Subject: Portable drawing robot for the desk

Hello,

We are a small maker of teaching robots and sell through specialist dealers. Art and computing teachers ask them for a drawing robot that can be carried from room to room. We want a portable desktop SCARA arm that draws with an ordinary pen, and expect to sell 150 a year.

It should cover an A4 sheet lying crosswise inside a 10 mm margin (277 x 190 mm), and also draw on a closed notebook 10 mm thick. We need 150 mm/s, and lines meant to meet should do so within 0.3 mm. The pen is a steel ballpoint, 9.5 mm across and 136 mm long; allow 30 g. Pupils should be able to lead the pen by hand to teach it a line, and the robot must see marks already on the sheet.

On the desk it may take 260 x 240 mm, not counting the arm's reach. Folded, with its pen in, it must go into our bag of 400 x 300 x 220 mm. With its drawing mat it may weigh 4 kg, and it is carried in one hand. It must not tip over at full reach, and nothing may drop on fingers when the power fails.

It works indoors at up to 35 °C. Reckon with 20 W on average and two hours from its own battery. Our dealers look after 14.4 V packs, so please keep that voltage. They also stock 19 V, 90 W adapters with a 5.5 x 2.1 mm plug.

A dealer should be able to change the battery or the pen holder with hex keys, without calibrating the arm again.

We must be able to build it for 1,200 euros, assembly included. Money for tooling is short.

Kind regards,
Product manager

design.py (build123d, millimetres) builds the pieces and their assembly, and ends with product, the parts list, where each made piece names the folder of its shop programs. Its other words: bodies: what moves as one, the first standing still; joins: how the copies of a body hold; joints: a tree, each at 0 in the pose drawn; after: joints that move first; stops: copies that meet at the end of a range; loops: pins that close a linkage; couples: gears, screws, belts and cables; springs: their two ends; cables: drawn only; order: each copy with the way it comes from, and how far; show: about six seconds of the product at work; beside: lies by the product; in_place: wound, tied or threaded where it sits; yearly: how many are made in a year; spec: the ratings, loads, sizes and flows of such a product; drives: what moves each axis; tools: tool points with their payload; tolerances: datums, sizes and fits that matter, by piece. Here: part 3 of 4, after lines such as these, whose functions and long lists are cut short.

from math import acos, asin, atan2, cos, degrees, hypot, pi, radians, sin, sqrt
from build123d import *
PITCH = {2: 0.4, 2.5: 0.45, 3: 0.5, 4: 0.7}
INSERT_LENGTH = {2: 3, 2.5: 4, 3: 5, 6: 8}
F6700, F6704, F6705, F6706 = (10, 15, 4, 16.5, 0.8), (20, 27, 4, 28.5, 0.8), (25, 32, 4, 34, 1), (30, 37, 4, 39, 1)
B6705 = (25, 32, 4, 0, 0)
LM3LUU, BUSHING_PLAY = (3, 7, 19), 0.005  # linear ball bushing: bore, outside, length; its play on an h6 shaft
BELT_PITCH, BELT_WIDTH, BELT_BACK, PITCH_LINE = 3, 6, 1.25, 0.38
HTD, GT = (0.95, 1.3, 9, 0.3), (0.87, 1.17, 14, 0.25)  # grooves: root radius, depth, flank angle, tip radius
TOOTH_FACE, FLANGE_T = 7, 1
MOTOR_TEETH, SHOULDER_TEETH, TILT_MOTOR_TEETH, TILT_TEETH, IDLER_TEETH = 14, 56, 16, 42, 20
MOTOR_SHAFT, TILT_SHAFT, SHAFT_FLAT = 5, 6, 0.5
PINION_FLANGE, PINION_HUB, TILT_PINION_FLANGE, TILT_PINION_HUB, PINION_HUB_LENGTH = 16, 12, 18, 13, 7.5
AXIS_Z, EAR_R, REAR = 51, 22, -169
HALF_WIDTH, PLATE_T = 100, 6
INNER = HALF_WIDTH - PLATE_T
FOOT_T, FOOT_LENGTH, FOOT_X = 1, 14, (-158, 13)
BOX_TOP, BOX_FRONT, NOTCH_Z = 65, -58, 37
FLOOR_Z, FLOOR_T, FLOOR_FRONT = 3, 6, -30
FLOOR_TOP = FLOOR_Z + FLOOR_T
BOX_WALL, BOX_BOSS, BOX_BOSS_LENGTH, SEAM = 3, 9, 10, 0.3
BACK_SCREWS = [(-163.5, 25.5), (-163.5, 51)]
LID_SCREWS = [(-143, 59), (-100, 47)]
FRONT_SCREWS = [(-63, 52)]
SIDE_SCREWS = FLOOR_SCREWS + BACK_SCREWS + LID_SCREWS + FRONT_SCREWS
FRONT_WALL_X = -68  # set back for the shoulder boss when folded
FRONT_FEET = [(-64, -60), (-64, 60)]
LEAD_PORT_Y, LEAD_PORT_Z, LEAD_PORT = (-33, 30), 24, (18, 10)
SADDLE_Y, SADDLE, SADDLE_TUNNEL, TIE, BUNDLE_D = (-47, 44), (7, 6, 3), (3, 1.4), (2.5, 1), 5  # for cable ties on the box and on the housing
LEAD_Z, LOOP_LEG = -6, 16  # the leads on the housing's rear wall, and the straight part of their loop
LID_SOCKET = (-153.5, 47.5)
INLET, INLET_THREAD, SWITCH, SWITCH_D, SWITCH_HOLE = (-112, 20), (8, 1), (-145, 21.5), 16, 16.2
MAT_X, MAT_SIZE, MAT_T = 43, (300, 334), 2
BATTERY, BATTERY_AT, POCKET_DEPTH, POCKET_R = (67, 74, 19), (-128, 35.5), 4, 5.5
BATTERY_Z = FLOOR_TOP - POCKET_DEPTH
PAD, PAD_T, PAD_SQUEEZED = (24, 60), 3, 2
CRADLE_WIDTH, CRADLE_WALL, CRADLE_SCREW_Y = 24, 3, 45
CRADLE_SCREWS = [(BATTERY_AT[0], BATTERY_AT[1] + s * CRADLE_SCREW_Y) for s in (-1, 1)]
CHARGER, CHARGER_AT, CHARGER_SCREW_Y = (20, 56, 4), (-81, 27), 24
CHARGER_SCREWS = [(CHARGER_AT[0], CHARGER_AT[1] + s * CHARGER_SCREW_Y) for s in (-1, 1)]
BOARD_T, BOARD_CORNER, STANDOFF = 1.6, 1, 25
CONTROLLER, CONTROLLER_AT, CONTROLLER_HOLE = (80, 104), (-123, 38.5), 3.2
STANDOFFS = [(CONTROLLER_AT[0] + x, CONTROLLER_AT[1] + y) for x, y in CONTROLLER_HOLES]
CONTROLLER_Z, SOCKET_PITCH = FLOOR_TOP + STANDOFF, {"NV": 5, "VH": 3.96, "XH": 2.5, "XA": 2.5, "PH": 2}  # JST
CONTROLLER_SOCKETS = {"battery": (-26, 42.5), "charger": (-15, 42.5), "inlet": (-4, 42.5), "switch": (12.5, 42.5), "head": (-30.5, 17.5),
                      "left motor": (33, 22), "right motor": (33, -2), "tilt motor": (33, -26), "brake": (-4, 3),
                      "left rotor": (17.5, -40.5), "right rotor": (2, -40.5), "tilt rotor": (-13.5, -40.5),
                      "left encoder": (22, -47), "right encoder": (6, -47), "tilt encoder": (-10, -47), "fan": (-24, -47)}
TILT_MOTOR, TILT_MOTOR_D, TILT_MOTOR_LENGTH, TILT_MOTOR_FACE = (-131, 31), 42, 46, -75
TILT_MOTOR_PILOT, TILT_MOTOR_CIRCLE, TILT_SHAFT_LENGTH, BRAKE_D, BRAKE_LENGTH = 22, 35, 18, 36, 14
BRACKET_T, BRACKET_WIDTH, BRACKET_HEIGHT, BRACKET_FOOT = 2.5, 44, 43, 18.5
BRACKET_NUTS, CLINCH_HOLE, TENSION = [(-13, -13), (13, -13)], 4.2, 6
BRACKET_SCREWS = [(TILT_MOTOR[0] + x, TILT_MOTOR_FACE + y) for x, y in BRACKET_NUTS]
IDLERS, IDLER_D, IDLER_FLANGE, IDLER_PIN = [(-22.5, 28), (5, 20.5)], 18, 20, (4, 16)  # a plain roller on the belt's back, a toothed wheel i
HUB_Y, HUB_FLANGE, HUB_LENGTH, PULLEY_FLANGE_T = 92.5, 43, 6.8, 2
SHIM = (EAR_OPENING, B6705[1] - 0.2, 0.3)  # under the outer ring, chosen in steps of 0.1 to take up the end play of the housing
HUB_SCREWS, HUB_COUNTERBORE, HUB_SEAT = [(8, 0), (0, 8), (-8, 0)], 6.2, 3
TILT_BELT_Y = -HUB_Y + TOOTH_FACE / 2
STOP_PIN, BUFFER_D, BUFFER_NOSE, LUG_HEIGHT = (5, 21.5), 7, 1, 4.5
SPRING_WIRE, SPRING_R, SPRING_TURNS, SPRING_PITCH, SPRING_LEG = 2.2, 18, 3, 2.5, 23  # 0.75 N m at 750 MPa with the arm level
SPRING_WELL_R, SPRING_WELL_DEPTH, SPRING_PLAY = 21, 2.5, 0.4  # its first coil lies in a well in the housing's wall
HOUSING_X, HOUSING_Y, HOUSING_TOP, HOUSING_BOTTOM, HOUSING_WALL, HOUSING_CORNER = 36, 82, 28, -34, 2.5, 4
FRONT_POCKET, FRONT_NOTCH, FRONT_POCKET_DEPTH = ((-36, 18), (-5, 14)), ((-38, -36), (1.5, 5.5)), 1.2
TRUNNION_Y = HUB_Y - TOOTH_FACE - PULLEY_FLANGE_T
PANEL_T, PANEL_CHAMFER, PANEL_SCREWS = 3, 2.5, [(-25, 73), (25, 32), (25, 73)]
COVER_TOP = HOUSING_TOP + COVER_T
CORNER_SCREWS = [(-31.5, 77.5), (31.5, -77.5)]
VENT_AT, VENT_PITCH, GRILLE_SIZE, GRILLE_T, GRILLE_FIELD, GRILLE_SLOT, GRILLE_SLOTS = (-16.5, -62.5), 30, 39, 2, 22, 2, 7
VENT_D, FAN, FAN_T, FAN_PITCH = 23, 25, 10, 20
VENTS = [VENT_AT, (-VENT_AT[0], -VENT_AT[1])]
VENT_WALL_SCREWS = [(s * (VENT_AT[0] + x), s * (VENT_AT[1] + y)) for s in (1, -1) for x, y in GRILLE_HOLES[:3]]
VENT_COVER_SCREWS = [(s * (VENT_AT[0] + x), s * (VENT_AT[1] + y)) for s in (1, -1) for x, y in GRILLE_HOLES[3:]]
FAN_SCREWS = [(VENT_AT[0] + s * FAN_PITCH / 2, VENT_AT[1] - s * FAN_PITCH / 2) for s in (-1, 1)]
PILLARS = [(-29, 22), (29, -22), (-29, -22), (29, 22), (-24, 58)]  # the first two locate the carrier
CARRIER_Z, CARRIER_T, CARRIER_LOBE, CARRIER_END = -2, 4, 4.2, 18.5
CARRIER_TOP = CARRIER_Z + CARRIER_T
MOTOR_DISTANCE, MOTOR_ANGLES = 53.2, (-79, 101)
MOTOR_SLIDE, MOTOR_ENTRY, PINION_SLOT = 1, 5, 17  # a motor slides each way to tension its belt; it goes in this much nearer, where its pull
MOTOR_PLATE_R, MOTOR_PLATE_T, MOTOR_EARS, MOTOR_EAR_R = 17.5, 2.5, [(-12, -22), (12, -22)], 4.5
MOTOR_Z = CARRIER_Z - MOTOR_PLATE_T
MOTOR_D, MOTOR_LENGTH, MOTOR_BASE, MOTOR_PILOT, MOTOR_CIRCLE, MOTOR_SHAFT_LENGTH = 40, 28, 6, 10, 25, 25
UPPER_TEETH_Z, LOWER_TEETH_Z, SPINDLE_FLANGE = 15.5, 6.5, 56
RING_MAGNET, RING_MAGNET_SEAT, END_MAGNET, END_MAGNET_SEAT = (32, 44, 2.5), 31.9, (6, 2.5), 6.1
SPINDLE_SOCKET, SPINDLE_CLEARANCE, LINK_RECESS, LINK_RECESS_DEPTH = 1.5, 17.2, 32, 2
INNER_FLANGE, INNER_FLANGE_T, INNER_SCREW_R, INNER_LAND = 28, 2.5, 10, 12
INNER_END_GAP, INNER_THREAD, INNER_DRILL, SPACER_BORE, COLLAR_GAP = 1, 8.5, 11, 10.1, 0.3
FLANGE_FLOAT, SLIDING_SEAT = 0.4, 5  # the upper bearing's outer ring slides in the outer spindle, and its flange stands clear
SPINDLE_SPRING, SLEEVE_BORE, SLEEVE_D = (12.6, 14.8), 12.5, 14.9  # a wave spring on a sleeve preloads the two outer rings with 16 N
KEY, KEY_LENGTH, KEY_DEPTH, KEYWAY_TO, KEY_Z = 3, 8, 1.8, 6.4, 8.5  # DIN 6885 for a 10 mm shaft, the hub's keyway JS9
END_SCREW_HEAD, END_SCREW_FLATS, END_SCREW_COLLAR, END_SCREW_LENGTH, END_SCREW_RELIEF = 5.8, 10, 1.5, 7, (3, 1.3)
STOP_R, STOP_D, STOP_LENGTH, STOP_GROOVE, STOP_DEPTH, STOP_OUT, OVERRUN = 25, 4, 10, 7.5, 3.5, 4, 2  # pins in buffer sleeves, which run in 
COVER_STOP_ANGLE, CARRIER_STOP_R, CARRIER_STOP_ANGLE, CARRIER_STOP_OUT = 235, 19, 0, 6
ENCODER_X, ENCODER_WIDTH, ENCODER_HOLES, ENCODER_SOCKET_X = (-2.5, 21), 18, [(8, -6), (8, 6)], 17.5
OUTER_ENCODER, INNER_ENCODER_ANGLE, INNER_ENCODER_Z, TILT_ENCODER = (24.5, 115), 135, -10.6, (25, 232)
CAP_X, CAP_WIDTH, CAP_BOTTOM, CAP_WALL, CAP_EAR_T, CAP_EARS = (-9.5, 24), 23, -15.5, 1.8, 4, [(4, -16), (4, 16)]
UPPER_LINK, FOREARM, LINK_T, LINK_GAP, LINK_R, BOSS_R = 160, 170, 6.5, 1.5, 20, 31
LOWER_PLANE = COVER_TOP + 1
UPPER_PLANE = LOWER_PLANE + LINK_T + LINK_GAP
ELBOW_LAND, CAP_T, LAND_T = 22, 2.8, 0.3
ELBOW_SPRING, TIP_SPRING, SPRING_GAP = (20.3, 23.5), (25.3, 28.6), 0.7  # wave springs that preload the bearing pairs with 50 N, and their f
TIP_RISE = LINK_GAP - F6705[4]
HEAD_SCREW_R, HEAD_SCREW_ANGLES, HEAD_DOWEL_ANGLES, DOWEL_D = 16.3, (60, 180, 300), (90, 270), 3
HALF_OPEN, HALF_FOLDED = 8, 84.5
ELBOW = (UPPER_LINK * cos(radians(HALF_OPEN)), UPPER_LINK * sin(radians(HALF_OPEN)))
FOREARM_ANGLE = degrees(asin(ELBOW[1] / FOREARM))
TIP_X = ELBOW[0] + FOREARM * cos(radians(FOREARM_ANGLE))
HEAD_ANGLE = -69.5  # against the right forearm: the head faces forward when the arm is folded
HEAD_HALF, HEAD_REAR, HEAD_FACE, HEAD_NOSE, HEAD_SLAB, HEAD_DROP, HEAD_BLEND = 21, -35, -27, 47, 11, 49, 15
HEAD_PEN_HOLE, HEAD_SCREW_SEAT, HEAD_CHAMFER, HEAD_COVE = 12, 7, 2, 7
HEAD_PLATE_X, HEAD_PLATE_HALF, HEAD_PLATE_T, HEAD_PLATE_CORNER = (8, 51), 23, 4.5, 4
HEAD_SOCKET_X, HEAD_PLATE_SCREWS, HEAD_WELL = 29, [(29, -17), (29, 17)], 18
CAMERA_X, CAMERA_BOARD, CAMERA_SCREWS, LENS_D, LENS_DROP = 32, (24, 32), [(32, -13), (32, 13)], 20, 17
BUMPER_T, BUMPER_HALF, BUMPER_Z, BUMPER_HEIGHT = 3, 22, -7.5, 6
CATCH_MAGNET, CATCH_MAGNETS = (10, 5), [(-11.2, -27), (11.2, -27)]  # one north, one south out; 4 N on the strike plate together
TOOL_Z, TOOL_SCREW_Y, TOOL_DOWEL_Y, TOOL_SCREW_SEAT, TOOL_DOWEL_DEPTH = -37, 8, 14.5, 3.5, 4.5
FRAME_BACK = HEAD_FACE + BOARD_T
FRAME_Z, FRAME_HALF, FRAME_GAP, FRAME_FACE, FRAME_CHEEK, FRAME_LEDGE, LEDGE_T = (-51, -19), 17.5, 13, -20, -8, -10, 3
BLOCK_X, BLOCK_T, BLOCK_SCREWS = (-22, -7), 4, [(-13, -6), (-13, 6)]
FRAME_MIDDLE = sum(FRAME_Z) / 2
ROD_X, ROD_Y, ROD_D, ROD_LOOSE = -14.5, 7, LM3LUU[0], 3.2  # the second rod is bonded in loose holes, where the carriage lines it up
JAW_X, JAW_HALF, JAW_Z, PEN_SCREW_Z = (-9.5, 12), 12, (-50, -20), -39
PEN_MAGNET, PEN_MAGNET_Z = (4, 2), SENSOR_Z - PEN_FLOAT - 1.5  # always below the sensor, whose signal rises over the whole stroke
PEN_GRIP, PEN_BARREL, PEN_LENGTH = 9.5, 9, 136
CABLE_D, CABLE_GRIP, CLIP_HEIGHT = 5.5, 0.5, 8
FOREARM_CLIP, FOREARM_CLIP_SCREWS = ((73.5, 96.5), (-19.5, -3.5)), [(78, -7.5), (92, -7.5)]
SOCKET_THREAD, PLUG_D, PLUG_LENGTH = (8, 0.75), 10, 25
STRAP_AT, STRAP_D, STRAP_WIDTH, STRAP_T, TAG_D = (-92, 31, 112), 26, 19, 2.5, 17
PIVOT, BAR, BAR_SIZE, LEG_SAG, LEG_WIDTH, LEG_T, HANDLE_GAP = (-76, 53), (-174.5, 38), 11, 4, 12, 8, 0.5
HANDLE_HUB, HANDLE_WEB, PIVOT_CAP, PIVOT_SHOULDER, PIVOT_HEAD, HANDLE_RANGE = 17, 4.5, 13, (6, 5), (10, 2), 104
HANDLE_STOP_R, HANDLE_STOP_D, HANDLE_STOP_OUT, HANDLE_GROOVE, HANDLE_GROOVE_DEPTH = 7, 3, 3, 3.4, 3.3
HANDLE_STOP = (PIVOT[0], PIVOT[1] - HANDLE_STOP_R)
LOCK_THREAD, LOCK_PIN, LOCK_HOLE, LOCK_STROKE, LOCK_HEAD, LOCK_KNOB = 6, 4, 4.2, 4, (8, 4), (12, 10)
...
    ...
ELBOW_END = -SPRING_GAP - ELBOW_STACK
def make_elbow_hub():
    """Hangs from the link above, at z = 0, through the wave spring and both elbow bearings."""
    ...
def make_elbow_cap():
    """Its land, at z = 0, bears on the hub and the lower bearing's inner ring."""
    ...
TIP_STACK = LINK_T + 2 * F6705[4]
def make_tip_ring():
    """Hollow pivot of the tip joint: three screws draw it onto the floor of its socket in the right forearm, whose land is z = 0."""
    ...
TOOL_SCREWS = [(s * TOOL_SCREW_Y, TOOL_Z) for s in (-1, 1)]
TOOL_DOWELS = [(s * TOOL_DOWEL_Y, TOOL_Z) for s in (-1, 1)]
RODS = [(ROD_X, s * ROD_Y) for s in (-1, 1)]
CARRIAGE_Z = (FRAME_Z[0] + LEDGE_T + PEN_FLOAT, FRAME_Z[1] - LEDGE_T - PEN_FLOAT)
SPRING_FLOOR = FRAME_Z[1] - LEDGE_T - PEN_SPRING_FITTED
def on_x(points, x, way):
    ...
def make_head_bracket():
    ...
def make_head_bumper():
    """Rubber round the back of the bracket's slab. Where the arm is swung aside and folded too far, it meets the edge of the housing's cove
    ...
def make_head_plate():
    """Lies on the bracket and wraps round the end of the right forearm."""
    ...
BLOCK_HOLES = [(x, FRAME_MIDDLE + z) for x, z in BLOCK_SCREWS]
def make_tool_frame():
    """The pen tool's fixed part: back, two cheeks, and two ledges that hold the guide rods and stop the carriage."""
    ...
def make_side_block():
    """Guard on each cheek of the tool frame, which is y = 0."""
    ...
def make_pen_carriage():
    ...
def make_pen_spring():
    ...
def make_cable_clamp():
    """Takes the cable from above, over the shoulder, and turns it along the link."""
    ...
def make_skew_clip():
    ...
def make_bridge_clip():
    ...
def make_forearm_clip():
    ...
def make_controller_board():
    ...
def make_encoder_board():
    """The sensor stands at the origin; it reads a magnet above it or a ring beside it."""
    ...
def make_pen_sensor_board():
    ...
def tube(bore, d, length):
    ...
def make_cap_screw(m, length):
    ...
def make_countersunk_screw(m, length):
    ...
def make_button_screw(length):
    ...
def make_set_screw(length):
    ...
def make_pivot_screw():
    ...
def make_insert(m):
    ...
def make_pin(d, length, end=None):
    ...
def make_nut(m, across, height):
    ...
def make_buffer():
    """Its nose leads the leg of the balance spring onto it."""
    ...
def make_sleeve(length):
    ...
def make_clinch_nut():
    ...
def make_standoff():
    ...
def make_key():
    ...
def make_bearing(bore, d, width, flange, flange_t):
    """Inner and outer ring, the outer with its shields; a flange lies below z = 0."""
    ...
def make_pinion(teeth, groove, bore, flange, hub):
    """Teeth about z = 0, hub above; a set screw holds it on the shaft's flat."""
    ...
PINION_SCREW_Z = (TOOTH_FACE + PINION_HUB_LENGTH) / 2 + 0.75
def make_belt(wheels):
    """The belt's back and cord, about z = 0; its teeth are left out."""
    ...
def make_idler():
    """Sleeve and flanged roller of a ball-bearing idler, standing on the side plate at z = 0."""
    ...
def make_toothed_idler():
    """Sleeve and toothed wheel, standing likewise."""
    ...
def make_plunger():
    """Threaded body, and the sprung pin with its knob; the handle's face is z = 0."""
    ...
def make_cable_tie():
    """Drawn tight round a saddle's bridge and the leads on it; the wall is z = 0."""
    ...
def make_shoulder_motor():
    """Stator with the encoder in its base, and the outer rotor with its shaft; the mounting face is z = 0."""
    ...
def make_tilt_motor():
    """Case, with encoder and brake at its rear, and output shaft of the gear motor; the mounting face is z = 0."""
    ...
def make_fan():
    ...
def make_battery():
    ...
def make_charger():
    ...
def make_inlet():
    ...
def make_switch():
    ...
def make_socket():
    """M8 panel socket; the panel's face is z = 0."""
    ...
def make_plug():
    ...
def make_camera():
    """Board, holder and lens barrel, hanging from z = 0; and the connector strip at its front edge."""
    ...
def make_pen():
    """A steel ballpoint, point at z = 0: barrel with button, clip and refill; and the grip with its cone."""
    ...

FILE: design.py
def make_strap():
    """Hook-and-loop strap round the spare loop of cable, along x; and its round tag."""
    with BuildPart() as strap:
        Cylinder(STRAP_D / 2, STRAP_WIDTH, rotation=(0, 90, 0))
        Cylinder(STRAP_D / 2 - STRAP_T, STRAP_WIDTH, rotation=(0, 90, 0), mode=CUT)
        chamfer(strap.edges().filter_by(GeomType.CIRCLE), 0.5)
    with BuildPart() as tag:
        boss(TAG_D, 1.5, on_y([(-STRAP_WIDTH / 3, -STRAP_D / 2)], STRAP_D / 2 - 9, RIGHT))
        Cylinder(STRAP_D / 2, STRAP_WIDTH, rotation=(0, 90, 0), mode=CUT)
    return strap.part, tag.part


# ---------------------------------------------------------------- where things stand

HOUSING = Pos(0, 0, AXIS_Z)
RIGHT_LINK = HOUSING * Rot(0, 0, -HALF_OPEN) * Pos(0, 0, UPPER_PLANE)
LEFT_LINK = HOUSING * Rot(0, 0, HALF_OPEN) * Pos(0, 0, LOWER_PLANE)
RIGHT_FOREARM = HOUSING * Pos(ELBOW[0], -ELBOW[1], LOWER_PLANE) * Rot(0, 0, FOREARM_ANGLE)
LEFT_FOREARM = HOUSING * Pos(*ELBOW, UPPER_PLANE) * Rot(0, 0, -FOREARM_ANGLE)
HEAD = RIGHT_FOREARM * Pos(FOREARM, 0, 0) * Rot(0, 0, HEAD_ANGLE)
RIGHT_SPINDLE, LEFT_SPINDLE = HOUSING * Rot(0, 0, -HALF_OPEN), HOUSING * Rot(0, 0, HALF_OPEN)
RIGHT_TOP, FOREARM_TOP = RIGHT_LINK * Pos(0, 0, LINK_T), RIGHT_FOREARM * Pos(0, 0, LINK_T)
ELBOWS = [RIGHT_LINK * Pos(UPPER_LINK, 0, 0), LEFT_FOREARM]
UPRIGHT, FLIP = Rot(90, 0, 0), Rot(180, 0, 0)
HUBS = [Pos(0, -HUB_Y, AXIS_Z) * UPRIGHT, Pos(0, HUB_Y, AXIS_Z) * Rot(0, 0, 180) * UPRIGHT]
MOTOR_PLACES = [HOUSING * Pos(*at, MOTOR_Z) * Rot(0, 0, a) for at, a in zip(MOTORS, MOTOR_ANGLES)]
TILT_MOTOR_PLACE = Pos(TILT_MOTOR[0], TILT_MOTOR_FACE, TILT_MOTOR[1]) * UPRIGHT
BRACKET = Pos(TILT_MOTOR[0], TILT_MOTOR_FACE, FLOOR_TOP)
BELT_LEVELS = (LOWER_TEETH_Z + TOOTH_FACE / 2, UPPER_TEETH_Z + TOOTH_FACE / 2)

PINIONS = [MOTOR_PLACES[0] * Pos(0, 0, BELT_LEVELS[0] - MOTOR_Z), MOTOR_PLACES[1] * Pos(0, 0, BELT_LEVELS[1] - MOTOR_Z) * FLIP,
           TILT_MOTOR_PLACE * Pos(0, 0, TILT_MOTOR_FACE - TILT_BELT_Y) * FLIP]
ENCODERS = [HOUSING * Pos(*polar(*OUTER_ENCODER), HOUSING_TOP) * Rot(0, 0, OUTER_ENCODER[1]) * FLIP,
            HOUSING * Pos(0, 0, INNER_ENCODER_Z) * Rot(0, 0, INNER_ENCODER_ANGLE),
            Pos(TILT_ENCODER_AT[0], INNER, TILT_ENCODER_AT[1]) * UPRIGHT * Rot(0, 0, TILT_ENCODER[1])]
ENCODER_CAP = HOUSING * Pos(0, 0, CARRIER_Z) * Rot(0, 0, INNER_ENCODER_ANGLE)
SOCKETS = [Pos(*LID_SOCKET, BOX_TOP), HEAD * Pos(HEAD_SOCKET_X, 0, HEAD_PLATE_T)]
SPRING = HOUSING * Pos(0, HOUSING_Y - SPRING_WELL_DEPTH + SPRING_PLAY + SPRING_WIRE / 2, 0) * Rot(0, -SPRING_START, 0) * Rot(-90, 0, 0)
SENSOR = HEAD * Plane((HEAD_FACE, 0, TOOL_Z), x_dir=Y, z_dir=X).location
PEN = Pos(TIP_X, 0, MAT_T) * Rot(0, 0, 70)
LOCK = facing((LOCK_HOLES[0][0], HALF_WIDTH + HANDLE_GAP + LEG_T, LOCK_HOLES[0][1]), Y)
TIP = FOREARM_TOP * Pos(FOREARM, 0, TIP_RISE)
STRAP = Pos(*STRAP_AT) * Rot(0, 8, -12)


def within(frame, places):
    return [frame * place for place in places]


if __name__ == "__main__":
    tilt_hub, elbow_hub, elbow_cap, pillar, foot = make_tilt_hub(), make_elbow_hub(), make_elbow_cap(), make_pillar(), make_foot()
    pivot_cap, panel, grille, side_block, encoder = make_pivot_cap(), make_bottom_panel(), make_vent_grille(), make_side_block(), make_encoder_board()
    tilt_bearing, cover_bearing, spindle_bearing, elbow_bearing, tip_bearing = (make_bearing(*size) for size in (B6705, F6706, F6700, F6704, F6705))
    motor, tilt_motor, idler, camera, pen, strap = make_shoulder_motor(), make_tilt_motor(), make_idler(), make_camera(), make_pen(), make_strap()
    pinion, tilt_pinion = make_pinion(MOTOR_TEETH, HTD, MOTOR_SHAFT, PINION_FLANGE, PINION_HUB), make_pinion(TILT_MOTOR_TEETH, GT, TILT_SHAFT, TILT_PINION_FLANGE, TILT_PINION_HUB)
    ring_magnet, standoff, socket, plug, pivot_screw = tube(*RING_MAGNET), make_standoff(), make_socket(), make_plug(), make_pivot_screw()
    shoulder_belt = make_belt([(0, 0, tip_radius(SHOULDER_TEETH)), (MOTOR_DISTANCE, 0, tip_radius(MOTOR_TEETH))])
    tilt_belt = make_belt([(0, AXIS_Z, tip_radius(TILT_TEETH)), (*IDLERS[0], -IDLER_D / 2 - BELT_BACK), (*TILT_MOTOR, tip_radius(TILT_MOTOR_TEETH)), (*IDLERS[1], tip_radius(IDLER_TEETH))])
    toothed_idler, plunger, motor_plate, tie = make_toothed_idler(), make_plunger(), make_motor_plate(), make_cable_tie()
    elbow_spring, bushing = tube(*ELBOW_SPRING, SPRING_GAP), tube(ROD_D + BUSHING_PLAY, *LM3LUU[1:])
    insert = {m: make_insert(m) for m in INSERT_LENGTH}
    cap = {size: make_cap_screw(*size) for size in ((2, 4), (2, 12), (2.5, 8), (2.5, 12), (3, 8), (3, 10), (3, 16))}
    sunk = {size: make_countersunk_screw(*size) for size in ((2, 8), (2.5, 6), (2.5, 8), (2.5, 10), (2.5, 12), (2.5, 16), (3, 6), (3, 12))}
    button = {length: make_button_screw(length) for length in (8, 12)}
    pin = {size: make_pin(*size) for size in ((3, 8), (3, 12), (3, 32), IDLER_PIN)}
    stop_pin, stop_sleeve, catch_magnet = make_pin(STOP_D, STOP_LENGTH), make_sleeve(STOP_OUT), make_pin(*CATCH_MAGNET, 0.2)
    pulley_screw, clinch_nut, socket_nut, wave_washer = make_set_screw(4), make_clinch_nut(), make_nut(8, 13, 4), tube(6.4, 12, 0.5)

    idler_places = on_y(IDLERS, -INNER, Y)
    tilt_seats = on_y([(0, AXIS_Z)], -INNER, RIGHT) + on_y([(0, AXIS_Z)], INNER, Y)
    spindle_seats = within(HOUSING, on_z([(0, 0)], SPINDLE_TOP + FLANGE_FLOAT, DOWN) + on_z([(0, 0)], UPPER_TEETH_Z) + on_z([(0, 0)], CARRIER_TOP, DOWN))
    elbow_seats = [e * seat_ for e in ELBOWS for seat_ in on_z([(0, 0)], -LINK_GAP, DOWN) + on_z([(0, 0)], -LINK_GAP - ELBOW_EYE)]
    tip_seats = within(LEFT_FOREARM, on_z([(FOREARM, 0)], LINK_T, DOWN) + on_z([(FOREARM, 0)], 0))

    assembly = Compound(children=[
        Pos(0, 0, FLOOR_Z) * make_floor_plate(),  # Floor plate-1
        Pos(0, -INNER, 0) * UPRIGHT * make_right_side_plate(),  # Right side plate-1
        Pos(0, INNER, 0) * UPRIGHT * make_left_side_plate(),  # Left side plate-1
        make_box_back(),  # Box back-1
        make_box_front(),  # Box front-1
        make_box_lid(),  # Box lid-1
        *[p * sunk[3, 12] for p in on_both_sides(SIDE_SCREWS, HALF_WIDTH)],  # Side screw
        *[p * insert[3] for p in on_both_sides(BACK_SCREWS, INNER)],  # Back insert
        *[p * insert[3] for p in on_both_sides(LID_SCREWS, INNER)],  # Lid insert
        *[p * insert[3] for p in on_both_sides(FRONT_SCREWS, INNER) + on_z(FRONT_FEET, FLOOR_TOP, DOWN)],  # Front insert
        *[p * button[12] for p in on_z(BRACKET_SCREWS + FRONT_FEET, FLOOR_Z, DOWN)],  # Floor screw
        *[Pos(x, s * (HALF_WIDTH - PLATE_T / 2), 0) * foot for s in (-1, 1) for x in FOOT_X],  # Foot
        Pos(MAT_X, 0, 0) * make_mat(),  # Mat-1
        Pos(PIVOT[0], 0, PIVOT[1]) * make_handle(),  # Handle-1
        *[p * pivot_screw for p in on_both_sides([PIVOT], HALF_WIDTH + PIVOT_SHOULDER[1])],  # Pivot screw
        *[p * wave_washer for p in on_both_sides([PIVOT], HALF_WIDTH + HANDLE_WEB)],  # Wave washer
        *[p * pivot_cap for p in on_both_sides([PIVOT], HALF_WIDTH + HANDLE_GAP + LEG_T)],  # Pivot cap
        *[p * pin[HANDLE_STOP_D, 8] for p in on_both_sides([HANDLE_STOP], HALF_WIDTH + HANDLE_STOP_OUT - 8)],  # Handle stop pin
        LOCK * insert[LOCK_THREAD],  # Lock insert-1
        LOCK * plunger[0],  # Lock body-1
        LOCK * plunger[1],  # Lock pin-1
        Pos(*BATTERY_AT, BATTERY_Z) * make_battery(),  # Battery-1
        Pos(*BATTERY_AT, BATTERY_Z + BATTERY[2] + PAD_SQUEEZED - PAD_T) * make_battery_pad(),  # Battery pad-1
        Pos(*BATTERY_AT, FLOOR_TOP) * make_battery_cradle(),  # Battery cradle-1
        Pos(*CHARGER_AT, FLOOR_TOP) * make_charger(),  # Charger-1
        *[p * standoff for p in on_z(STANDOFFS, FLOOR_TOP)],  # Standoff
        Pos(*CONTROLLER_AT, CONTROLLER_Z) * make_controller_board(),  # Controller board-1
        *[p * button[8] for p in on_z(CRADLE_SCREWS, FLOOR_TOP + CRADLE_WALL) + on_z(CHARGER_SCREWS, FLOOR_TOP + CHARGER[2]) + on_z(STANDOFFS, CONTROLLER_Z + BOARD_T)],  # Box screw
        on_y([INLET], HALF_WIDTH, Y)[0] * make_inlet(),  # Power inlet-1
        on_y([SWITCH], HALF_WIDTH, Y)[0] * make_switch(),  # Power switch-1
        on_y([SWITCH], INNER, RIGHT)[0] * make_nut(SWITCH_D, 19, 3),  # Switch nut-1
        BRACKET * make_motor_bracket(),  # Motor bracket-1
        *[p * clinch_nut for p in within(BRACKET, on_z(BRACKET_NUTS, BRACKET_T))],  # Clinch nut
        TILT_MOTOR_PLACE * tilt_motor[0],  # Tilt motor case-1
        TILT_MOTOR_PLACE * tilt_motor[1],  # Tilt motor output-1
        Pos(0, TILT_BELT_Y, 0) * UPRIGHT * tilt_belt,  # Tilt belt-1
        *[p * pin[IDLER_PIN] for p in on_y(IDLERS, -HALF_WIDTH, Y)],  # Idler pin
        idler_places[0] * idler[0],  # Idler sleeve-1
        idler_places[0] * idler[1],  # Idler roller-1
        idler_places[1] * toothed_idler[0],  # Toothed idler sleeve-1
        idler_places[1] * toothed_idler[1],  # Toothed idler wheel-1
        *[p * tilt_bearing[0] for p in tilt_seats],  # Tilt bearing inner
        *[p * tilt_bearing[1] for p in tilt_seats],  # Tilt bearing outer
        *[p * tilt_hub for p in HUBS],  # Tilt hub
        *[p * Pos(0, 0, B6705[2]) * tube(*SHIM) for p in tilt_seats],  # Tilt shim
        Pos(0, -TRUNNION_Y, AXIS_Z) * UPRIGHT * make_tilt_pulley(),  # Tilt pulley-1
        *[p * cap[3, 16] for p in within(HUBS[0], on_z(HUB_SCREWS, HUB_SEAT))],  # Pulley hub screw
        *[p * cap[3, 8] for p in within(HUBS[1], on_z(HUB_SCREWS, HUB_SEAT))],  # Hub screw
        on_y([STOP_PIN], HALF_WIDTH, RIGHT)[0] * pin[IDLER_PIN],  # Tilt stop pin-1
        on_y([STOP_PIN], INNER, RIGHT)[0] * make_buffer(),  # Stop buffer-1
        SPRING * make_balance_spring(),  # Balance spring-1
        HOUSING * make_housing(),  # Housing-1
        HOUSING * Plane.YZ.offset(HOUSING_X - FRONT_POCKET_DEPTH).location * make_strike_plate(),  # Strike plate-1
        *[p * insert[3] for p in within(HOUSING, on_y(HUB_SCREWS, -TRUNNION_Y, RIGHT) + on_y(HUB_SCREWS, HUB_Y, Y) + on_z(ALL_PANEL_SCREWS, HOUSING_BOTTOM, DOWN))],  # Housing insert
        *[p * insert[2.5] for p in within(HOUSING, on_z(HOUSING_TOP_SCREWS, HOUSING_TOP))],  # Rim insert
        *[HOUSING * Pos(0, 0, HOUSING_BOTTOM) * Rot(0, 0, a) * panel for a in (0, 180)],  # Bottom panel
        *[p * button[8] for p in within(HOUSING, on_z(ALL_PANEL_SCREWS, HOUSING_BOTTOM - PANEL_T, DOWN))],  # Panel screw
        HOUSING * Pos(0, 0, HOUSING_TOP) * make_housing_cover(),  # Housing cover-1
        *[p * sunk[2.5, 10] for p in within(HOUSING, on_z(PILLARS + CORNER_SCREWS, COVER_TOP))],  # Cover screw
        *[HOUSING * Pos(*at, COVER_TOP - GRILLE_T) * grille for at in VENTS],  # Vent grille
        *[p * sunk[2.5, 6] for p in within(HOUSING, on_z(VENT_COVER_SCREWS, COVER_TOP))],  # Short grille screw
        *[p * sunk[2.5, 10] for p in within(HOUSING, on_z(VENT_WALL_SCREWS, COVER_TOP))],  # Grille screw
        HOUSING * Pos(*VENT_AT, HOUSING_TOP - FAN_T) * make_fan(),  # Fan-1
        *[p * cap[2, 12] for p in within(HOUSING, on_z(FAN_SCREWS, HOUSING_TOP - FAN_T, DOWN))],  # Fan screw
        HOUSING * Pos(*COVER_STOP, COVER_TOP + STOP_OUT - STOP_LENGTH) * stop_pin,  # Cover stop pin-1
        HOUSING * Pos(*CARRIER_STOP, CARRIER_TOP + CARRIER_STOP_OUT - STOP_LENGTH) * stop_pin,  # Carrier stop pin-1
        HOUSING * Pos(*CARRIER_STOP, CARRIER_TOP) * make_sleeve(CARRIER_STOP_OUT),  # Carrier buffer-1
        *[HOUSING * Pos(*at, CARRIER_TOP) * pillar for at in PILLARS],  # Pillar
        HOUSING * Pos(0, 0, CARRIER_Z) * make_motor_carrier(),  # Motor carrier-1
        *[p * sunk[2.5, 10] for p in within(HOUSING, on_z(PILLARS, CARRIER_Z, DOWN))],  # Carrier screw
        *[p * motor_plate for p in MOTOR_PLACES],  # Motor plate
        *[p * sunk[3, 6] for m in MOTOR_PLACES for p in within(m, on_z(STATOR_SCREWS, MOTOR_PLATE_T))],  # Stator screw
        *[p * motor[0] for p in MOTOR_PLACES],  # Shoulder motor stator
        *[p * motor[1] for p in MOTOR_PLACES],  # Shoulder motor rotor
        *[p * cap[3, 8] for p in within(HOUSING, on_z(MOTOR_SCREWS, MOTOR_Z, DOWN)) + within(BRACKET, on_y(BRACKET_HOLES, -BRACKET_T, RIGHT))],  # Motor screw
        *[p * pinion for p in PINIONS[:2]],  # Motor pulley
        PINIONS[2] * tilt_pinion,  # Tilt motor pulley-1
        *[p * facing((d / 2 - SHAFT_FLAT + 4, 0, PINION_SCREW_Z), X) * pulley_screw for p, d in zip(PINIONS, (MOTOR_SHAFT, MOTOR_SHAFT, TILT_SHAFT))],  # Pulley set screw
        *[HOUSING * Pos(0, 0, z) * Rot(0, 0, a) * shoulder_belt for z, a in zip(BELT_LEVELS, MOTOR_ANGLES)],  # Shoulder belt
        HOUSING * Pos(0, 0, HOUSING_TOP) * cover_bearing[0],  # Cover bearing inner-1
        HOUSING * Pos(0, 0, HOUSING_TOP) * cover_bearing[1],  # Cover bearing outer-1
        *[p * spindle_bearing[0] for p in spindle_seats],  # Spindle bearing inner
        *[p * spindle_bearing[1] for p in spindle_seats],  # Spindle bearing outer
        LEFT_SPINDLE * Pos(0, 0, UPPER_TEETH_Z) * make_outer_spindle(),  # Outer spindle-1
        RIGHT_LINK * make_inner_spindle(),  # Inner spindle-1
        RIGHT_SPINDLE * Pos(0, 0, SPACER_Z) * make_spindle_spacer(),  # Spindle spacer-1
        LEFT_SPINDLE * Pos(0, 0, SPACER_Z) * make_spindle_sleeve(),  # Spindle sleeve-1
        LEFT_SPINDLE * Pos(0, 0, SPACER_Z + SLEEVE_LENGTH) * tube(*SPINDLE_SPRING, SPRING_GAP),  # Spindle wave spring-1
        RIGHT_SPINDLE * Pos(F6700[0] / 2 - KEY_DEPTH, 0, KEY_Z) * make_key(),  # Key-1
        RIGHT_SPINDLE * Pos(0, 0, FOOT_BEARING_TOP) * make_spindle_pulley(),  # Spindle pulley-1
        RIGHT_SPINDLE * Pos(0, 0, FOOT_BEARING_BOTTOM) * make_spindle_screw(),  # Spindle screw-1
        HOUSING * Pos(0, 0, FOOT_BEARING_BOTTOM - END_SCREW_HEAD) * make_pin(*END_MAGNET, 0.2),  # End magnet-1
        *[p * ring_magnet for p in (HOUSING * Pos(0, 0, UPPER_TEETH_Z + TOOTH_FACE + FLANGE_T), HUBS[1] * FLIP)],  # Ring magnet
        ENCODER_CAP * make_encoder_cap(),  # Encoder cap-1
        *[p * insert[2] for p in within(ENCODERS[1], on_z(ENCODER_HOLES, 0))],  # Cap insert
        *[p * cap[2.5, 8] for p in within(ENCODER_CAP, on_z(CAP_EARS, -CAP_EAR_T, DOWN))],  # Cap screw
        *[p * encoder for p in ENCODERS],  # Encoder board
        *[p * cap[2, 4] for e in ENCODERS for p in within(e, on_z(ENCODER_HOLES, BOARD_T))],  # Encoder screw
        RIGHT_LINK * make_right_upper_link(),  # Right upper link-1
        LEFT_LINK * make_left_upper_link(),  # Left upper link-1
        *[p * sunk[2.5, 6] for p in within(RIGHT_LINK, on_z(INNER_SCREWS, -INNER_FLANGE_T, DOWN))],  # Flange screw
        *[p * sunk[2.5, 8] for p in within(LEFT_LINK, on_z(SPINDLE_SCREWS, LINK_T - LINK_RECESS_DEPTH))],  # Link screw
        LEFT_LINK * Pos(STOP_R, 0, LINK_T + STOP_OUT - STOP_LENGTH) * stop_pin,  # Link stop pin-1
        *[p * stop_sleeve for p in (HOUSING * Pos(*COVER_STOP, COVER_TOP), LEFT_LINK * Pos(STOP_R, 0, LINK_T))],  # Shoulder buffer
        RIGHT_FOREARM * make_right_forearm(),  # Right forearm-1
        LEFT_FOREARM * make_left_forearm(),  # Left forearm-1
        *[p * elbow_hub for p in ELBOWS],  # Elbow hub
        *[p * Pos(0, 0, -SPRING_GAP) * elbow_spring for p in ELBOWS],  # Elbow wave spring
        *[p * Pos(0, 0, ELBOW_END) * elbow_cap for p in ELBOWS],  # Elbow cap
        *[p * sunk[2.5, 16] for e in ELBOWS for p in within(e, on_z(ELBOW_SCREWS, ELBOW_END - LAND_T - CAP_T, DOWN))],  # Elbow screw
        *[p * elbow_bearing[0] for p in elbow_seats],  # Elbow bearing inner
        *[p * elbow_bearing[1] for p in elbow_seats],  # Elbow bearing outer
        *[p * tip_bearing[0] for p in tip_seats],  # Tip bearing inner
        *[p * tip_bearing[1] for p in tip_seats],  # Tip bearing outer
        TIP * make_tip_ring(),  # Tip ring-1
        TIP * Pos(0, 0, TIP_STACK) * tube(*TIP_SPRING, SPRING_GAP),  # Tip wave spring-1
        *[p * sunk[2, 8] for p in within(RIGHT_FOREARM, on_z(FOREARM_TIP_SCREWS, 0, DOWN))],  # Tip screw
        HEAD * make_head_bracket(),  # Head bracket-1
        HEAD * Pos(0, 0, BUMPER_Z) * make_head_bumper(),  # Head bumper-1
        *[p * catch_magnet for p in within(HEAD, on_x(CATCH_MAGNETS, HEAD_REAR, X))],  # Catch magnet
        *[p * pin[DOWEL_D, 12] for p in within(RIGHT_FOREARM, on_z(FOREARM_HEAD_DOWELS, LINK_T, DOWN))],  # Head dowel
        *[p * cap[2.5, 12] for p in within(HEAD, on_z(HEAD_SCREWS, -HEAD_SCREW_SEAT, DOWN))],  # Head screw
        HEAD * make_head_plate(),  # Head plate-1
        *[p * insert[2.5] for p in within(HEAD, on_z(HEAD_PLATE_SCREWS, 0))],  # Head plate insert
        *[p * sunk[2.5, 8] for p in within(HEAD, on_z(HEAD_PLATE_SCREWS, HEAD_PLATE_T))],  # Head plate screw
        HEAD * Pos(CAMERA_X, 0, -HEAD_SLAB) * camera[0],  # Camera-1
        HEAD * Pos(CAMERA_X, 0, -HEAD_SLAB) * camera[1],  # Camera connector-1
        *[p * insert[2] for p in within(HEAD, on_z(CAMERA_SCREWS, -HEAD_SLAB, DOWN))],  # Camera insert
        *[p * cap[2, 4] for p in within(HEAD, on_z(CAMERA_SCREWS, -HEAD_SLAB - BOARD_T, DOWN))],  # Camera screw
        *[p * pin[DOWEL_D, 12] for p in within(HEAD, on_x(TOOL_DOWELS, HEAD_REAR + 1, X))],  # Tool dowel
        *[p * cap[3, 10] for p in within(HEAD, on_x(TOOL_SCREWS, HEAD_FACE - TOOL_SCREW_SEAT, BACK))],  # Tool screw
        SENSOR * make_pen_sensor_board(),  # Pen sensor board-1
        HEAD * make_tool_frame(),  # Tool frame-1
        *[p * insert[3] for p in within(HEAD, on_x(TOOL_SCREWS, FRAME_BACK, BACK))],  # Tool insert
        *[p * insert[2] for p in within(HEAD, on_both_sides(BLOCK_HOLES, FRAME_HALF))],  # Cheek insert
        *[HEAD * Pos(0, 0, FRAME_MIDDLE) * Rot(a, 0, 0) * Pos(0, -FRAME_HALF, 0) * side_block for a in (0, 180)],  # Side block
        *[p * sunk[2, 8] for p in within(HEAD, on_both_sides(BLOCK_HOLES, FRAME_HALF + BLOCK_T))],  # Block screw
        *[p * pin[3, 32] for p in within(HEAD, on_z(RODS, FRAME_Z[0]))],  # Guide rod
        HEAD * make_pen_carriage(),  # Pen carriage-1

        *[p * bushing for p in within(HEAD, on_z(RODS, CARRIAGE_Z[0]))],  # Ball bushing
        HEAD * Pos(ROD_X, 0, SPRING_FLOOR) * make_pen_spring(),  # Pen spring-1
        HEAD * facing((FRAME_FACE + 0.5, 0, PEN_MAGNET_Z), X) * make_pin(*PEN_MAGNET, 0.2),  # Carriage magnet-1
        HEAD * facing((0, JAW_HALF, PEN_SCREW_Z), Y) * insert[3],  # Jaw insert-1
        HEAD * facing((0, PEN_GRIP / 2 + 8, PEN_SCREW_Z), Y) * make_set_screw(8),  # Pen set screw-1
        PEN * pen[0],  # Pen barrel-1
        PEN * pen[1],  # Pen grip-1
        RIGHT_TOP * make_cable_clamp(),  # Cable clamp-1
        RIGHT_TOP * make_skew_clip(),  # Skew clip-1
        RIGHT_TOP * make_bridge_clip(),  # Bridge clip-1
        FOREARM_TOP * make_forearm_clip(),  # Forearm clip-1
        *[p * sunk[2.5, 12] for p in within(RIGHT_TOP, on_z(LINK_CLIP_SCREWS, CLIP_HEIGHT)) + within(FOREARM_TOP, on_z(FOREARM_CLIP_SCREWS, CLIP_HEIGHT))],  # Clip screw
        *[p * socket for p in SOCKETS],  # Cable socket
        *[p * Pos(0, 0, -t) * FLIP * socket_nut for p, t in zip(SOCKETS, (BOX_WALL, HEAD_PLATE_T))],  # Socket nut
        *[p * plug for p in SOCKETS],  # Cable plug
        *[p * tie for p in within(HOUSING, HOUSING_SADDLES) + BOX_SADDLES],  # Cable tie
        STRAP * strap[0],  # Cable strap-1
        STRAP * strap[1],  # Strap tag-1
    ])


# ---------------------------------------------------------------- the product

def point(frame, *local):
    return [round(v, 2) for v in (frame * Pos(*local)).position]


def heading(frame, way):
    return [round(v, 4) for v in ((frame * Pos(*way)).position - frame.position).normalized()]


def copies(name, first, last=None):
    """Name-1 to Name-first, or Name-first to Name-last."""
    return [f"{name}-{k}" for k in (range(first, last + 1) if last else range(1, first + 1))]


def made(name, material, finish, **more):
    return {name: {"folder": name.lower().replace(" ", "_"), "material": material, "finish": finish, **more}}


def bought(names, what, finish=None, **more):
    return {name: {"bought": what, **({"finish": finish} if finish else {}), **more} for name in names.split(", ")}


def thread(male, d, pitch, start, end):
    return {"male": male, "d": d, "pitch": pitch, "from": list(start), "to": list(end)}


def bearing(name, what, grams):
    return {**bought(f"{name} inner", what, "steel", material="bearing steel 100Cr6", grams=round(0.4 * grams, 1)),
            **bought(f"{name} outer", what, "blackened steel" if name == "Tilt bearing" else "steel", material="bearing steel 100Cr6", grams=round(0.6 * grams, 1))}


def rings(name, k):
    return [f"{name} inner-{k}", f"{name} outer-{k}"]


def joined(kind, holder, *held):
    return [[name, holder, kind] for names in held for name in ([names] if isinstance(names, str) else names)]


def put(names, way=Z, travel=30, **more):
    return {"put": [names] if isinstance(names, str) else names, "from": list(way), "travel": travel, **more}


def group(name, first, *steps):
    return {"group": name, "steps": [{"put": [first]}, *steps]}


def hinge(name, on, moves, at, axis, **more):
    return {"name": name, "type": "hinge", "on": on, "moves": moves, "at": list(at), "axis": list(axis), **more}


def link_limits(length, z, first, second, *more):
    """A link's underside and first bore are its datums; the second bore, and the top face that a bearing's flange lies on, stand within 0.05 either way."""
    return {"general": "ISO 2768-mK", "datums": [[length / 2, 0, 0], [0, 0, z]],
            "features": [{"at": [0, 0, z], "size": first}, {"at": [length, 0, z], "size": second, "position": 0.1},
                         *[{"at": list(at), "place": 0.1} for at in ((length / 2, 0, LINK_T), *more)]]}


def length_limits(start, end, zone):
    """A length, between two points (y, z) on end faces, that sets the play or the preload of two bearings."""
    return {"general": "ISO 2768-mK", "datums": [[0, *start]], "features": [{"at": [0, *end], "place": zone}]}


def stations(body, frame, *points):
    """Points of a cable on one body: (place, direction) in the frame given."""
    return [[body, point(frame, *p), heading(frame, way)] for p, way in points]


def cable(d, *runs, finish="black rubber"):
    return {"d": d, "finish": finish, "through": sum(runs, [])}


def wound(about, r, angles, heights):
    """Points of a lead's spare length, which winds anticlockwise; a quarter turn apart."""
    turns = range(angles[0], angles[1] + 1, 90)
    return [((*polar(r, a, about), heights[0] + (heights[1] - heights[0]) * k / (len(turns) - 1)), (*polar(1, a + 90), 0)) for k, a in enumerate(turns)]


def through_channel(centre, angle, reach):
    """The head cable's points at both ends of a straight channel."""
    return [((*polar(way * reach, angle, centre), IN_CLIP), (*polar(1, angle), 0)) for way in (-1, 1)]


def round_bend(centre, r, *angles):
    """The head cable's points on a level bend to the left, where it heads at those angles."""
    return [((*polar(r, angle - 90, centre), IN_CLIP), (*polar(1, angle), 0)) for angle in angles]


def shifted(run, by):
    return [[body, [round(v + shift, 2) for v, shift in zip(at, by)], way] for body, at, way in run]


def cores(d, apart, *runs):
    """A red and a black core side by side."""
    return [cable(d, shifted(sum(runs, []), [side * v / 2 for v in apart]), finish=finish) for side, finish in ((1, "red plastic"), (-1, "black rubber"))]


def in_box(*points):
    return stations("base", Pos(), *points)


def to_socket(name, height, way, bend=8):
    """The last stretch of a lead: over the controller at that height, and down into its socket."""
    x, y = (a + b for a, b in zip(CONTROLLER_AT, CONTROLLER_SOCKETS[name]))
    reach = Vector(way).normalized() * bend
    return in_box(((x - reach.X, y - reach.Y, height), way), ((x, y, height - bend - 1), DOWN), ((x, y, CONTROLLER_Z + BOARD_T), DOWN))


def over_tilt(k, out, up):
    """From the housing's rear wall to the box, right (0) or left (1): a U of over 65 mm between two cable ties that are 28 mm apart, and 48 when tipped back.
    Then the port, and the rise behind it. out and up: the lead's place in the bundle."""
    port, tie, side, off = LEAD_PORT_Y[k], SADDLE_Y[k], 2 * k - 1, SADDLE[2] + BUNDLE_D / 2 + out
    lane, leg, outward, inward = port - side * out, tie + side * LOOP_LEG, (0, side, 0), (0, -side, 0)
    x, z, box_x, box_z = -HOUSING_X - off, LEAD_Z + up, FRONT_WALL_X + BOX_WALL + off, LEAD_PORT_Z + up
    return (stations("housing", HOUSING, ((HOUSING_WALL - HOUSING_X, lane, z), BACK), ((x, tie, z), outward), ((x, leg, z), outward))
            + in_box(((box_x, leg, box_z), inward), ((box_x, tie, box_z), inward), ((FRONT_WALL_X, lane, box_z), BACK), ((-77 + up, lane, 34), Z)))


def from_motor(k, angle, *points):
    """Out of a shoulder motor's base at that angle, and on through the housing."""
    return stations("housing", HOUSING, ((*polar(MOTOR_D / 2, angle, MOTORS[k]), MOTOR_Z - MOTOR_BASE / 2), (*polar(1, angle), 0)), *points)


def fit_motor(k):
    """The pulley comes up inside its belt, and the motor is drawn outward."""
    return {"put": [f"@shoulder motor {k + 1}"], "path": [[MOTOR_ENTRY * v for v in heading(MOTOR_PLACES[k], BACK)], [0, 0, -40]]}


ALUMINIUM, STAINLESS = "aluminium 6061-T6", "stainless steel 303"
ANODISED, NYLON, BLACK_STEEL = "#26272a anodised aluminium", "#2b2c2f plastic", "blackened steel"
GIMBAL_MOTOR = "brushless gimbal motor 3514 with absolute rotor encoder, 40 x 28, 14.4 V, 4.8 ohm, 0.17 N m, 2 A peak"
GEAR_MOTOR = "brushless gear motor 42 x 60 with absolute rotor encoder and spring-applied brake (12 V 3 W, 0.84 N m at the output), planetary gearbox 6:1, 14.4 V, 4.8 ohm, 0.66 N m, 2 A peak, 150 N across the shaft"
PLAIN_IDLER, TOOTHED_IDLER = "flanged belt idler with two ball bearings, 18 across, bore 4", "belt idler GT3 3MGT with two ball bearings, 20 teeth, bore 4"
PLUNGER = "spring-loaded indexing plunger with knob, M6, pin 4, stroke 4"
HEAD_FORWARD, HEAD_BACK, HEAD_LEFT, HEAD_RIGHT = (heading(HEAD, way) for way in (X, BACK, Y, RIGHT))
SHOULDER_AT, TILT_AT = (0, 0, AXIS_Z + LOWER_PLANE), (0, 0, AXIS_Z)
IN_CLIP, HEAD_CORE = CABLE_D / 2, 0.7
POWER_CORES = (-SOCKET_PITCH["VH"], 0, 0)
FOLD, PEN_LIFT = HALF_FOLDED - HALF_OPEN, 3
CHARGER_LEAD = in_box(((CHARGER_AT[0] + 4, CHARGER_AT[1] + 16, FLOOR_TOP + 11), Z), ((-76, 54, 38), (0, 0.4, 1)), ((-96, 64, 52), (-1, 0.2, 0))) + to_socket("charger", 54, (-1, 0.5, 0))

product = {
    "name": "Portable desktop SCARA drawing robot arm",
    "yearly": 150,
    "pieces": {
        **{k: v for name in ("Right side plate", "Left side plate", "Floor plate", "Housing cover", "Motor carrier", "Right upper link", "Left upper link",
                             "Right forearm", "Left forearm", "Elbow cap", "Tip ring", "Vent grille") for k, v in made(name, ALUMINIUM, ANODISED).items()},
        **{k: v for name in ("Tilt hub", "Tilt pulley", "Pillar", "Outer spindle", "Spindle spacer", "Spindle sleeve", "Spindle pulley", "Elbow hub")
           for k, v in made(name, ALUMINIUM, "aluminium").items()},
        **made("Inner spindle", STAINLESS, "stainless steel", threads=[thread(False, 4, PITCH[4], (0, 0, INNER_END), (0, 0, INNER_END + INNER_THREAD))]),
        **made("Spindle screw", STAINLESS, "stainless steel", threads=[thread(True, 4, PITCH[4], (0, 0, END_SCREW_RELIEF[1]), (0, 0, END_SCREW_LENGTH))]),
        **{k: v for name in ("Box back", "Box front", "Box lid", "Handle", "Pivot cap", "Battery cradle", "Housing", "Bottom panel", "Encoder cap", "Head bracket", "Head plate",
                             "Tool frame", "Side block", "Pen carriage", "Cable clamp", "Skew clip", "Bridge clip", "Forearm clip") for k, v in made(name, "PA12", NYLON).items()},
        **made("Motor bracket", "aluminium 5052-H32", "aluminium"),
        **made("Motor plate", "aluminium 5052-H32", "aluminium"),
        **made("Foot", "rubber", "black rubber"),
        **made("Head bumper", "rubber", "black rubber"),
        **made("Strike plate", "stainless steel 430", "#77787b stainless steel"),
        **made("Battery pad", "foam", "black rubber"),
        **made("Mat", "PP", "#3b3b41 plastic"),
        **made("Balance spring", "spring steel", "steel"),
        **made("Pen spring", "stainless steel 304", "stainless steel"),
        **made("Controller board", "FR4", "green plastic"),
        **made("Encoder board", "FR4", "green plastic"),
        **made("Pen sensor board", "FR4", "#b8703a plastic"),

        # All that screws into metal takes medium thread lock: also the spindle screw, the pivot screws and the plunger.
        **bought("Side screw", "ISO10642 M3x12", BLACK_STEEL),
        **bought("Cover screw, Carrier screw", "ISO10642 M2.5x10", BLACK_STEEL),
        **bought("Grille screw", "ISO10642 M2.5x10", "stainless steel"),
        **bought("Flange screw, Short grille screw", "ISO10642 M2.5x6", "stainless steel"),
        **bought("Link screw, Head plate screw", "ISO10642 M2.5x8", "stainless steel"),
        **bought("Clip screw", "ISO10642 M2.5x12", BLACK_STEEL),
        **bought("Elbow screw", "ISO10642 M2.5x16", BLACK_STEEL),
        **bought("Block screw, Tip screw", "ISO10642 M2x8", BLACK_STEEL),
        **bought("Stator screw", "ISO10642 M3x6", BLACK_STEEL),
        **bought("Box screw, Panel screw", "ISO7380 M3x8", BLACK_STEEL),
        **bought("Floor screw", "ISO7380 M3x12", BLACK_STEEL),
        **bought("Encoder screw, Camera screw", "ISO4762 M2x4"),
        **bought("Cap screw", "ISO4762 M2.5x8", BLACK_STEEL),
        **bought("Fan screw", "ISO4762 M2x12", BLACK_STEEL),
        **bought("Head screw", "ISO4762 M2.5x12", BLACK_STEEL),
        **bought("Hub screw, Motor screw", "ISO4762 M3x8", BLACK_STEEL),
        **bought("Tool screw", "ISO4762 M3x10", BLACK_STEEL),
        **bought("Pulley hub screw", "ISO4762 M3x16", BLACK_STEEL),
        **bought("Pulley set screw", "ISO4026 M3x4", BLACK_STEEL),
        **bought("Pen set screw", "ISO4026 M3x8", BLACK_STEEL),
        **bought("Pivot screw", "low-head shoulder screw, shoulder 6 x 5, M4", "stainless steel", material=STAINLESS, grams=2.8,
                 threads=[thread(True, 4, PITCH[4], (0, 0, -PIVOT_SHOULDER[1]), (0, 0, -PIVOT_SHOULDER[1] - PLATE_T))]),
        **bought("Wave washer", "wave spring 6.4 x 12 x 0.2, free height 1.2, 30 N a mm", "stainless steel", material="stainless spring steel 301", grams=0.1),
        **bought("Elbow wave spring", "wave spring 20.3 x 23.5 x 0.3, free height 1.5, 60 N a mm", "stainless steel", material="stainless spring steel 301", grams=0.3),
        **bought("Tip wave spring", "wave spring 25.3 x 28.6 x 0.3, free height 1.7, 50 N a mm", "stainless steel", material="stainless spring steel 301", grams=0.3),
        **bought("Spindle wave spring", "wave spring 12.6 x 14.8 x 0.2, free height 1.5, 20 N a mm", "stainless steel", material="stainless spring steel 301", grams=0.1),
        **bought("Lock body", PLUNGER, BLACK_STEEL, material="steel C45", grams=2.5, threads=[thread(True, LOCK_THREAD, 1, (0, 0, 0), (0, 0, -LEG_T))]),
        **bought("Lock pin", PLUNGER, BLACK_STEEL, material="steel C45", grams=3),
        **bought("Lock insert", "INSERT M6x8"),
        **bought("Back insert, Lid insert, Front insert, Housing insert, Tool insert, Jaw insert", "INSERT M3x5"),
        **bought("Rim insert, Head plate insert", "INSERT M2.5x4"),
        **bought("Cap insert, Camera insert, Cheek insert", "INSERT M2x3"),
        **bought("Clinch nut", "CLINCH M3"),
        **bought("Socket nut", "ISO4035 M8x0.75"),
        **bought("Handle stop pin", "ISO2338 3x8"),
        **bought("Cover stop pin, Carrier stop pin, Link stop pin", "hardened dowel pin ISO 8734, 4 x 10", "steel", material="bearing steel 100Cr6", grams=1),
        **bought("Tilt stop pin", "hardened dowel pin ISO 8734, 4 x 16", "steel", material="bearing steel 100Cr6", grams=1.6),
        **bought("Tool dowel, Head dowel", "ISO2338 3x12"),
        **bought("Guide rod", "hardened linear shaft 3 h6 x 32", "steel", material="bearing steel 100Cr6", grams=1.8),
        **bought("Ball bushing", "linear ball bearing LM3LUU, 3 x 7 x 19", "steel", material="bearing steel 100Cr6", grams=3.2),
        **bought("Idler pin", "ISO2338 4x16", "stainless steel"),
        **bought("Key", "parallel key DIN 6885 A 3 x 3 x 8", "steel", material="steel C45", grams=0.5),
        **bought("Tilt shim", "shim ring 29 x 31.8 x 0.3", "steel", material="stainless spring steel 301", grams=0.3),
        **bought("Stop buffer", "polyurethane sleeve 4 x 7 x 10", "black rubber", material="TPU", grams=0.3),
        **bought("Shoulder buffer", "polyurethane sleeve 4 x 7 x 4", "black rubber", material="TPU", grams=0.12),
        **bought("Carrier buffer", "polyurethane sleeve 4 x 7 x 6", "black rubber", material="TPU", grams=0.19),
        **bought("Standoff", "hexagon standoff M3 x 25, male and female", "aluminium", material=ALUMINIUM, grams=1.7,
                 threads=[thread(True, 3, PITCH[3], (0, 0, 0), (0, 0, -FLOOR_T)), thread(False, 3, PITCH[3], (0, 0, STANDOFF), (0, 0, STANDOFF - 9))]),
        **bearing("Tilt bearing", "thin ball bearing 6705-2RS, 25 x 32 x 4", 7),
        **bearing("Cover bearing", "flanged thin ball bearing F6706ZZ, 30 x 37 x 4", 9),
        **bearing("Spindle bearing", "flanged thin ball bearing F6700ZZ, 10 x 15 x 4", 2),
        **bearing("Elbow bearing", "flanged thin ball bearing F6704ZZ, 20 x 27 x 4", 6),
        **bearing("Tip bearing", "flanged thin ball bearing F6705ZZ, 25 x 32 x 4", 8),
        **bought("Idler sleeve", PLAIN_IDLER, "steel", material="bearing steel 100Cr6", grams=2),
        **bought("Idler roller", PLAIN_IDLER, BLACK_STEEL, material=ALUMINIUM, grams=6),
        **bought("Toothed idler sleeve", TOOTHED_IDLER, "steel", material="bearing steel 100Cr6", grams=2),
        **bought("Toothed idler wheel", TOOTHED_IDLER, BLACK_STEEL, material=ALUMINIUM, grams=5),
        **bought("Motor pulley", "timing pulley HTD 3M, 14 teeth, bore 5", "aluminium", material=ALUMINIUM, grams=4,
                 threads=[thread(False, 3, PITCH[3], (PINION_HUB / 2, 0, PINION_SCREW_Z), (MOTOR_SHAFT / 2, 0, PINION_SCREW_Z))]),
        **bought("Tilt motor pulley", "timing pulley GT3 3MGT, 16 teeth, bore 6", "aluminium", material=ALUMINIUM, grams=5,
                 threads=[thread(False, 3, PITCH[3], (TILT_PINION_HUB / 2, 0, PINION_SCREW_Z), (TILT_SHAFT / 2, 0, PINION_SCREW_Z))]),
        **bought("Shoulder belt", "toothed belt HTD 219-3M-6, 3 mm pitch", "black rubber", material="rubber CR", grams=3),
        **bought("Tilt belt", "toothed belt GT3 420-3MGT-6, 3 mm pitch, 120 N working tension", "black rubber", material="rubber CR", grams=6),
        **bought("Shoulder motor stator", GIMBAL_MOTOR, "black paint", material="steel", grams=70,
                 threads=[thread(False, 3, PITCH[3], (*p, 0), (*p, 1 - MOTOR_BASE)) for p in STATOR_SCREWS]),
        **bought("Shoulder motor rotor", GIMBAL_MOTOR, "steel", material="steel", grams=39),
        **bought("Tilt motor case", GEAR_MOTOR, "black paint", material="steel", grams=250,
                 threads=[thread(False, 3, PITCH[3], (*p, 0), (*p, -7)) for p in circle_of(TILT_MOTOR_CIRCLE / 2, 4, 45)]),
        **bought("Tilt motor output", GEAR_MOTOR, "steel", material="steel", grams=5),
        **bought("End magnet", "encoder disc magnet 6 x 2.5, magnetised across", "steel", material="sintered neodymium", grams=0.5),
        **bought("Carriage magnet", "MAGNET 4x2"),
        **bought("Catch magnet", "MAGNET 10x5"),
        **bought("Ring magnet", "encoder ring magnet 32 x 44 x 2.5, magnetised across", BLACK_STEEL, material="sintered neodymium", grams=13.4),
        **bought("Fan", "fan 25 x 25 x 10, 3.3 V 0.3 W", "black plastic", material="PBT-GF30", grams=7),
        **bought("Battery", "lithium-ion battery pack 4S1P 18650, 14.4 V 3.5 Ah 50 Wh, 10 A, with protection board, fuse and thermistor", "#2a62b8 plastic", material="PVC", grams=205),
        **bought("Charger", "lithium-ion charger module 4S, 19 V in, 16.8 V 1 A out", "black plastic", material="FR4", grams=14),
        **bought("Power inlet", "JACK 5.5x2.1"),
        **bought("Power switch", "latching push switch, 16 mm panel, 24 V 10 A, with nut", BLACK_STEEL, material="brass C360", grams=13,
                 threads=[thread(True, SWITCH_D, 1, (0, 0, 0), (0, 0, -14))]),
        **bought("Switch nut", "panel nut M16 x 1", "steel", material="brass C360", grams=2.8, threads=[thread(False, SWITCH_D, 1, (0, 0, 0), (0, 0, 3))]),
        **bought("Cable socket", "M8 panel socket, 8 poles, 30 V 1.5 A", "steel", material="brass C360", grams=4,
                 threads=[thread(True, *SOCKET_THREAD, (0, 0, 0), (0, 0, -9)), thread(True, 8, 1, (0, 0, 1), (0, 0, 8))]),
        **bought("Cable plug", "M8 moulded plug, 8 poles, screw lock", "black plastic", material="PA6", grams=3, threads=[thread(False, 8, 1, (0, 0, 1), (0, 0, 8.5))]),
        **bought("Camera", "camera module 5 MP, SPI, 3.3 V 0.5 W, M12 lens", "black plastic", material="ABS", grams=10),
        **bought("Camera connector", "camera module 5 MP, SPI, 3.3 V 0.5 W, M12 lens", "#d9793a plastic", material="PA6", grams=1),
        **bought("Pen barrel", "steel ballpoint pen", "chrome", material="stainless steel 304", grams=10),
        **bought("Pen grip", "steel ballpoint pen", "black plastic", material="ABS", grams=3),
        **bought("Cable tie", "cable tie 2.5 x 100", "black plastic", material="PA6", grams=0.1),
        **bought("Cable strap", "hook-and-loop cable strap with tag", "black rubber", material="fabric", grams=2),
        **bought("Strap tag", "hook-and-loop cable strap with tag", "#c9bcb0 plastic", material="fabric", grams=0.3),
    },
    "bodies": {
        "base": ["Floor plate-1"],
        "handle": ["Handle-1", "Lock insert-1", "Lock body-1"],
        "lock pin": ["Lock pin-1"],
        "tilt rotor": ["Tilt motor output-1", "Tilt motor pulley-1", "Pulley set screw-3"],
        "rear idler": ["Idler roller-1"],
        "front idler": ["Toothed idler wheel-1"],
        "housing": ["Housing-1", "Housing cover-1", "Tilt pulley-1", "Motor carrier-1", "Fan-1", "Cover stop pin-1", "Cover bearing outer-1", "Spindle bearing outer-3",
                    "Strike plate-1", "Shoulder buffer-1", "Carrier stop pin-1", "Carrier buffer-1",
                    "Encoder cap-1", "Ring magnet-2", *copies("Tilt hub", 2), *copies("Tilt bearing inner", 2), *copies("Pulley hub screw", 3), *copies("Hub screw", 3),
                    *copies("Housing insert", 12), *copies("Rim insert", 8), *copies("Bottom panel", 2), *copies("Panel screw", 6), *copies("Cover screw", 7),
                    *copies("Vent grille", 2), *copies("Grille screw", 6), *copies("Short grille screw", 2), *copies("Fan screw", 2), *copies("Pillar", 5), *copies("Carrier screw", 5),
                    *copies("Shoulder motor stator", 2), *copies("Motor plate", 2), *copies("Stator screw", 8), *copies("Motor screw", 4), *copies("Shoulder belt", 2),
                    *copies("Cap insert", 2), *copies("Cap screw", 2), *copies("Encoder board", 2), *copies("Encoder screw", 4), *copies("Cable tie", 2)],
        "right rotor": ["Shoulder motor rotor-1", "Motor pulley-1", "Pulley set screw-1"],
        "left rotor": ["Shoulder motor rotor-2", "Motor pulley-2", "Pulley set screw-2"],
